**Hand-over note: ground rod clamp for buried earth connections**

I visited an electrical wholesaler whose customers wire houses and small workshops. Their installers need a clamp that joins a bare copper earthing wire to a driven ground rod. It is then buried and forgotten. They want one clamp for the whole range, because the wrong size in the van means a second trip.

What it must fit:
- Ground rods to UL 467, 1/2 and 5/8 inch: 12.7 to 15.9 mm across.
- Bare copper wire, AWG 10 solid to AWG 2 stranded: 2.6 to 7.4 mm across, running alongside the rod. Any wire with any rod.
- The 1/2 inch spanner that every installer carries. No other tool.

How it is used:
- The top of the rod is free when the clamp goes on. One person fits it, kneeling at a narrow hole, with nothing loose to hold or drop.
- From open to tight in no more than eight turns of the spanner.
- Installers pull about 100 N on a 150 mm spanner. It must take 15 N·m without cracking or stripping.
- It must come off again with the same spanner, for inspection or a new wire.

Limits:
- Rods often stand close to a foundation, with little rod showing. No more than 30 mm wide across the rod, 20 mm along it, and 65 mm in the third direction when open for the largest rod and wire.
- No more than 60 g, since installers carry them by the bagful.

Surroundings and duty:
- Direct burial in wet soil, next to copper, for as long as the rod lasts, with no upkeep.
- No steady current. It must pass the short-time fault test for the largest wire, which we take as 3.9 kA for 6 s.

Volume: 250,000 a year.

---

**One squeeze for rod and wire**

The clamp has to press a wire onto a rod and keep pressing for decades in the soil. The awkward part is the range. The two together measure 15.3 mm at the smallest and 23.3 mm at the largest, and the worst mixed pair is the thickest rod on the thinnest wire.

A U-bolt with a saddle is the obvious first idea. Even with 6 mm legs and 10 mm nuts it measures 15.9 + 6 + 10 = 31.9 mm across the nuts on a 5/8 inch rod. That is over the 30 mm limit, and there are nuts to drop. A crimped sleeve is slim, but it doesn't come off with a spanner. I choose a closed loop with one bolt. It slips over the free end of the rod, and the bolt need not leave its thread.

Next is the order inside the loop. If the bolt pressed on the wire, a 2.6 mm wire could roll out from under the tip. So the bolt presses on the rod, and the rod pinches the wire into a seat opposite. This also puts the wire directly against the rod. The fault current then need not rely on the bronze, which conducts far worse than copper.

**The seat decides the loop**

A round seat that fits the 7.4 mm wire would let a thin one wander. A V centres them all, but its angle matters. In a 90° V a 15.9 mm rod lands on the flanks with its underside 3.3 mm above the point, while a 2.6 mm wire reaches only 3.1 mm. The wire would stay loose. I open the V to about 120°, with gently curved flanks. The thickest rod then rests on the thinnest wire with 0.8 mm left to the flanks. The root radius is 1.2 mm, just under the 1.3 mm radius of the thinnest wire, so at mid-depth every wire lies on both flanks.

The window is 17.1 mm wide at its narrowest, which leaves 1.2 mm of play for the largest rod. The largest pair stands 0.6 mm below the roof. That room is for the scatter of a casting, and the window needs no machining if the foundry can keep within it.

**Bolt and thread**

A standard 5/16 inch bolt already has a 1/2 inch head and could be bought. I size for 17 N·m, a little above the brief. The bolt rubs at its tip, not under its head, so the usual nut factor of 0.2 is too high. With a friction angle of 10°, and mean radii of 4.25 mm at the thread and 1.8 mm at the tip, it is (4.25 × tan 13.4° + 1.8 × tan 10°) / 9.525 = 0.14. A 5/16 inch thread turns the torque into 17 / (0.14 × 0.00794) = 15.3 kN, or about 452 MPa on its 33.8 mm² stress area. A 3/8 inch thread gives 17 / (0.14 × 0.009525) = 12.7 kN, or about 255 MPa on 50 mm². It also spares the loop a sixth of the force. I take 3/8-16 UNC. A standard bolt of that size has a 9/16 inch head, so mine is a special with a head 12.7 mm across flats.

The tip travels 9.1 mm from the roof of the window to the smallest pair. At 1.59 mm a turn that is 5.7 turns. The fine 24-thread series would need 8.6, over the limit. The lead angle is 3.4°, well below a friction angle of about 10°, so the thread holds itself.

The loop's wall is 3.1 mm at mid-depth, which would hold barely two threads. A round boss, 15.6 mm across, lengthens the hole to 7.9 mm. On the largest pair the bolt is furthest out, and after its chamfered point and the countersink 5.3 mm of full thread still engages. Taking half of that length as metal at the pitch diameter, the shear is 12,700 / (π × 8.5 × 5.3 / 2) = about 180 MPa.

The bolt is 20.3 mm long under the head. On the smallest pair the head stands 3.3 mm clear of the boss, and 2.5 mm of stroke remains before the end of the thread jams in the mouth of the hole. That covers the flattening of the wire and the stretch of the loop.

**A loop that is meant to yield a little**

Each side is about 2.9 mm thick on average and 15.7 mm deep, so direct tension is 12,700 / (2 × 46) = 138 MPa. Bending at the V is far worse. As a rough beam, 20.2 mm between the middles of the sides and fixed at both ends, it sees 12,700 × 20.2 / 8 = 32,100 N·mm. A plain 3 mm wall has a section modulus of 15.7 × 3² / 6 = 23.6 mm³, which gives about 1,360 MPa. No cast bronze takes that.

A wall of 6.2 mm all round would help, but about 44 mm of band in the sides and shoulders would gain 3.1 mm: 44 × 3.1 × 15.7 mm³ at 7.5 g/cm³ is 16 g, which breaks the 60 g limit. I thicken only the V. Its underside is crowned, 6.2 mm thick at mid-depth and 3.1 mm at the faces. The beam figure, at the mean of 4.6 mm, is still about 580 MPa, and more along the ridge, so the loop yields on the first tightening and then works as a stiff spring. At 8.9 kN, the force that a nut factor of 0.2 would give, I estimate a lasting set of about 0.4 mm with 0.2 mm of spring left; the full 12.7 kN sets it further.

**Metals and how they are formed**

Steel next to copper in wet soil is eaten first, and ordinary brass can lose its zinc. The body is aluminium bronze CuAl10, which is strong as cast and stretches before it breaks. The bolt is phosphor bronze, ductile enough to head cold.

A sawn extrusion would suit a plain loop, but it can't carry the crown or a round boss. The body is sand cast, parted at mid-depth and drawn along the rod's axis. The crown then tapers toward both faces and helps the draw. The outside has 1° of draft and the window 1.5°, so the mould's own sand can form the window. At 250,000 a year the bodies are cast in clusters, each gated at its boss. The boss is the heaviest place and must be fed, and the gate's scar lies where the hole is drilled. Drilling, countersinking and tapping follow in one set-up, and tumbling takes off the flash.

The bolt is headed from wire in two blows, trimmed to a hexagon and thread rolled. Its head takes about 13 mm of wire, or 1.6 diameters, which is comfortable for heading. Both pieces stay bare, and nothing is bought finished.

For assembly, the body sits in a nest with its boss up, its thread cleared of chips and gauged. The bolt is started square and run in until the tip shows in the window. Clamp and bolt ship as one unit.

**Check against the brief**

- Rods and wires: every pair fits at nominal size, with at least 1.2 mm of play across the rod, 0.6 mm under the roof and 0.8 mm to the flanks. Whether castings keep within that isn't shown. The foundry must state its tolerance, and the window must grow if 0.6 mm is too little.
- Spanner: met, 12.7 mm across flats.
- Nothing loose: met in normal use, since the bolt stays in its thread while rod and wire go in. Nothing stops it from being screwed right out and dropped, though, so this stays open. The bolt needs a stop that still lets in the largest pair, and the model has none yet.
- Eight turns: met. The smallest pair takes 5.7, and the whole travel until the thread jams is 7.3.
- 15 N·m: missed as drawn, because the V is too near to breaking. I estimate a peak strain of 4 to 6% at the root of the V at 8.9 kN, and 7.5% in the softest metal that the grade allows. With half as much force again, 13.4 kN, the root reaches the strain at which the metal breaks. At 17 N·m only 5% is left, and a harder pull or an oiled thread uses it up. The thread must be left dry, but a cracked clamp can leave a house without its earth, so before release the V must be thickened until it holds with an oiled thread too. That has to be worked out and tested, and may take much of the 9 g still free. Stripping isn't settled either: the thread's shear, dry and oiled, must be compared with the strength of both bronzes, and the boss lengthened if it falls short.
- Removal: missed as drawn on the largest rod, which the loop may grip. The bolt unscrews with the same spanner. Refitting is to be tested, because the loop keeps its set. I estimate that the window narrows by 0.8 mm at 8.9 kN, against 1.2 mm of play on the largest rod. At 12.7 kN it is at least 0.8 × 12.7 / 8.9 = 1.1 mm, and probably more because the loop yields, so the thicker V must also keep the largest rod free.
- Size: met, at 23.3 mm wide (limit 30), 15.7 mm along the rod (limit 20) and 55.7 mm high with the tip level with the roof (limit 65).
- Mass: met on paper as drawn, but open until the thicker V is worked out. The nominal is 46.5 g within 10%, so 51 g at most against the limit of 60 g. My estimate lies near that top, and the first castings must be weighed.
- Fault current, 3.9 kA for 6 s: to be tested.
- Life in soil: to be tested. It rests on the alloys, since nothing is sealed.
- 250,000 a year: casting in clusters and cold heading both suit it.

Two more points remain open. The window's draft leaves the seat 0.2 mm lower at the faces, so the wire bears first at mid-depth and must bed in, which the fault test has to confirm. The bolt's flat tip is about 5.4 mm across. Even if all of it bore, it would carry 12,700 / 23 = about 550 MPa, so it will mark the rod at full torque. On a copper-clad steel rod it must not pierce the copper, or the steel will rust. That has to be tested before release, and the tip widened or given a pad if it cuts through.

The model that follows still has the thinner V.

design.py (build123d, millimetres) builds the pieces and their assembly, and ends with product, the parts list, where each made piece names the folder of its shop programs. Its other words: bodies: what moves as one, the first standing still; joints: a tree, each at 0 in the pose drawn; order: each copy with the way it comes from, and how far; show: about six seconds of the product at work; stands: false if it is held, hung or bolted down; mounted: what a wall, door or bench holds; comes_out: pulls right out; yearly: how many are made in a year; spec: the ratings, loads, sizes and flows of such a product; tools: tool points with their payload.

FILE: design.py
"""Acorn clamp that joins an earthing wire to a 1/2 or 5/8 inch ground rod."""
from math import radians, sin, tan

from build123d import *


INCH = 25.4

# Thread of bolt and boss: 3/8-16 UNC, ASME B1.1
THREAD_D = 3 / 8 * INCH
PITCH = INCH / 16

# Loop: sizes in the parting plane at mid-depth
WIDTH = 23.3  # 29/32 inch at the faces
DEPTH = 15.7
ARCH_Z = 22  # centre of the arch
KNEE_Z = 11.5  # where the sides meet the flanks
POINT_Z = -0.3  # where the flanks meet, before rounding
FLANK_R = 28
KNEE_R = 4
POINT_R = 2
EDGE_R = 0.4
DRAFT = 1  # from the parting to both faces
POINT_CROWN = 3  # the V bends most, so its underside is this much deeper at the parting than at the faces
KNEE_CROWN = 0.2  # the same at the knees

# Window, left as cast, for UL 467 ground rods of 1/2 and 5/8 inch, with a V seat for wire of AWG 10 to AWG 2
WINDOW = 17.1
SEAT_KNEE_Z = 13
SEAT_Z = 6  # where the flanks meet, before rounding
SEAT_FLANK_R = 30
SEAT_KNEE_R = 2
SEAT_R = 1.2  # under the radius of the thinnest wire, so that every wire lies on both flanks
SEAT_ANGLE = 120  # included, about what the flanks make at the root
WINDOW_DRAFT = 1.5
ROD_MIN = INCH / 2  # smallest rod
WIRE_MIN = 2.6  # AWG 10 solid

# Boss
BOSS_D = 15.6
BOSS_TOP = 38.5
BLEND_R = 2
MOUTH_D = 10  # entry chamfer of the thread

# Bolt: reduced head for a 1/2 inch spanner
HEAD_AF = INCH / 2
HEAD_H = 4.8
HEAD_TOP_D = 12
HEAD_ROUND_D = 14.6  # as headed, before the flats are trimmed
HEAD_CONE = 28  # from the axis
BOLT_EDGE_R = 0.4
BOLT_LENGTH = 20.3
BLANK_D = 8.4  # the thread is rolled on its pitch diameter, 8.35 to 8.46 in class 2A
NECK = 1.6  # plain shank under the head
TIP_D = 5.8  # flat that bears on the rod
TIP_CONE = 40  # from the axis

# Setting of the bolt
HEAD_GAP = 6.3
HEAD_TURN = 27
HEAD_Z = BOSS_TOP + HEAD_GAP
TIP_Z = HEAD_Z - BOLT_LENGTH

# Top and bottom of the window
ROOF_Z = ARCH_Z + WINDOW / 2
ROOT_Z = SEAT_Z + SEAT_R / sin(radians(SEAT_ANGLE / 2)) - SEAT_R

BODY_METAL = "bronze CuAl10"
BOLT_METAL = "phosphor bronze"


def acorn(width, knee_z, point_z, flank_r, knee_r, point_r):
    """An arch, two straight sides and two curved flanks that meet in a point, in the parting plane."""
    with BuildSketch() as outline:
        with BuildLine():
            RadiusArc((0, point_z), (width / 2, knee_z), -flank_r)
            Line((width / 2, knee_z), (width / 2, ARCH_Z))
            mirror(about=Plane.YZ)
            CenterArc((0, ARCH_Z), width / 2, 0, 180)
        make_face()
        fillet(outline.vertices().group_by(Axis.Y)[1], knee_r)
        fillet(outline.vertices().group_by(Axis.Y)[0], point_r)
    return Plane.XZ * outline.face()


def loop_outline(depth):
    """The outside of the loop at this depth from the parting: drafted at arch and sides, crowned under the V."""
    share = depth / (DEPTH / 2)
    width = WIDTH - 2 * depth * tan(radians(DRAFT))
    return Pos(Y=-depth) * acorn(width, KNEE_Z + share * KNEE_CROWN, POINT_Z + share * POINT_CROWN, FLANK_R, KNEE_R, POINT_R)


def make_casting():
    """The body as it leaves the sand: the front half, mirrored about the parting."""
    loops = [loop_outline(0), loop_outline(DEPTH)]
    window = acorn(WINDOW, SEAT_KNEE_Z, SEAT_Z, SEAT_FLANK_R, SEAT_KNEE_R, SEAT_R)
    front = Plane.XZ.offset(DEPTH / 2)
    with BuildPart() as casting:
        # Band, over-long so that the blend runs all round the boss
        loft(loops, ruled=True)
        # Boss, blended into the arch, with a drafted top
        with BuildSketch(Plane.XY.offset(ARCH_Z)):
            Circle(BOSS_D / 2)
            split(bisect_by=Plane.XZ)
        extrude(amount=BOSS_TOP)
        fillet(casting.edges(Select.NEW), BLEND_R)
        split(bisect_by=Plane.XY.offset(BOSS_TOP).rotated((DRAFT, 0, 0)), keep=Keep.BOTTOM)
        fillet(casting.faces().sort_by(Axis.Z)[-1].edges().filter_by(GeomType.LINE, reverse=True), EDGE_R)
        # Front face, window and rounded edges
        split(bisect_by=front, keep=Keep.BOTTOM)
        extrude(window, DEPTH, dir=front.z_dir, taper=-WINDOW_DRAFT, mode=Mode.SUBTRACT)
        fillet(casting.faces().filter_by(Plane.XZ).sort_by(Axis.Y)[0].edges(), EDGE_R)
        mirror(about=Plane.XZ)
    return casting.part


def make_body():
    casting = make_casting()
    with BuildPart() as body:
        add(casting)
        # Tapped hole, aimed at the V seat
        with Locations((0, 0, BOSS_TOP)):
            CounterSinkHole(THREAD_D / 2, MOUTH_D / 2, BOSS_TOP - ARCH_Z, counter_sink_angle=90)
    return body.part


def tip_length(d):
    """Length of the bolt's point on a shank of diameter d."""
    return (d - TIP_D) / 2 / tan(radians(TIP_CONE))


def blank_section():
    """Half section of the bolt as headed; the origin is under the head."""
    cone_h = (HEAD_ROUND_D - HEAD_TOP_D) / 2 / tan(radians(HEAD_CONE))
    with BuildSketch() as section:
        Polygon(
            (0, -BOLT_LENGTH),
            (TIP_D / 2, -BOLT_LENGTH),
            (BLANK_D / 2, tip_length(BLANK_D) - BOLT_LENGTH),
            (BLANK_D / 2, 0),
            (HEAD_ROUND_D / 2, 0),
            (HEAD_ROUND_D / 2, HEAD_H - cone_h),
            (HEAD_TOP_D / 2, HEAD_H),
            (0, HEAD_H),
            align=None,
        )
        fillet([v for v in section.vertices() if v.X > 0], BOLT_EDGE_R)
    return section.face()


def make_bolt():
    section = Plane.XZ * blank_section()
    with BuildPart() as bolt:
        revolve(section, Axis.Z)
        # Hexagon, trimmed from the round head
        with BuildSketch():
            RegularPolygon(HEAD_AF / 2, 6, major_radius=False)
        extrude(amount=BOLT_LENGTH, both=True, mode=Mode.INTERSECT)
        # Rolled thread, plain at its major diameter
        with BuildSketch(Plane.XZ):
            Polygon(
                (0, tip_length(BLANK_D) - BOLT_LENGTH),
                (BLANK_D / 2, tip_length(BLANK_D) - BOLT_LENGTH),
                (THREAD_D / 2, tip_length(THREAD_D) - BOLT_LENGTH),
                (THREAD_D / 2, -NECK),
                (0, -NECK),
                align=None,
            )
        revolve(axis=Axis.Z)
    return bolt.part


def turn_to(tip_z):
    """Degrees that the bolt turns to bring its tip to this height."""
    return round((tip_z - TIP_Z) / PITCH * 360)


if __name__ == "__main__":
    assembly = Compound(children=[
        Location() * make_body(),  # Body-1
        Location((0, 0, HEAD_Z), (0, 0, HEAD_TURN)) * make_bolt(),  # Bolt-1
    ])

# Height of the tip on the smallest rod and wire, and where the run-out of the thread stops the empty bolt
TIGHT_Z = ROOT_Z + WIRE_MIN + ROD_MIN
LOWEST_Z = BOSS_TOP - (MOUTH_D - BLANK_D) / 2 + NECK - BOLT_LENGTH

product = {
    "name": "Ground rod clamp, 5/8 inch",
    "yearly": 250000,
    "pieces": {
        "Body": {"folder": "body", "material": BODY_METAL, "finish": "#8f7a52 bronze",
                 "threads": [{"male": False, "d": THREAD_D, "pitch": PITCH, "from": [0, 0, BOSS_TOP], "to": [0, 0, ROOF_Z]}]},
        "Bolt": {"folder": "bolt", "material": BOLT_METAL, "finish": "#c8834a bronze",
                 "threads": [{"male": True, "d": THREAD_D, "pitch": PITCH, "from": [0, 0, -NECK], "to": [0, 0, tip_length(BLANK_D) - BOLT_LENGTH]}]},
    },
    "bodies": {"loop": ["Body-1"], "bolt": ["Bolt-1"]},
    "joints": [{"name": "tighten", "type": "screw", "on": "loop", "moves": "bolt", "at": [0, 0, BOSS_TOP], "axis": [0, 0, 1],
                "pitch": PITCH, "range": [turn_to(LOWEST_Z), turn_to(BOSS_TOP)], "comes_out": True}],
    "order": [{"put": ["Body-1"]}, {"put": ["Bolt-1"], "from": [0, 0, 1], "travel": BOLT_LENGTH}],
    "show": [{"move": {"tighten": turn_to(ROOF_Z)}, "seconds": 2},
             {"move": {"tighten": turn_to(TIGHT_Z)}, "seconds": 3},
             {"move": {"tighten": 0}, "seconds": 1.5}],
    "stands": False,
    "mounted": ["Body-1"],  # held on rod and wire, between its seat and the bolt's tip
    "spec": {
        "size": [WIDTH, DEPTH, HEAD_Z + HEAD_H],
        "grams": 46.5,  # nominal, within 10%
        "mates": [["Body-1", "ground rod 1/2 to 5/8 inch"], ["Body-1", "wire AWG 10 to 2"], ["Bolt-1", "spanner 1/2 inch"]],
        "swap": {"pull": [0, -1, 0], "grip": "Body-1", "release": "tighten", "live": False, "tools": True},
        "volts": 0, "amps": 0, "hz": 60, "ka": 3.9, "watts_lost": 0,  # at earth potential; ka is assumed from AWG 2 for 6 s
        # Assumed spanner torque and the force that it gives on a dry thread. It sets the loop by more than the 0.4 mm estimated at 8.9 kN.
        "loads": [{"joint": "tighten", "newton_metres": 17},
                  {"on": "Body-1", "newtons": 12700, "way": [0, 0, -1], "at": [0, 0, ROOT_Z]}],
    },
}
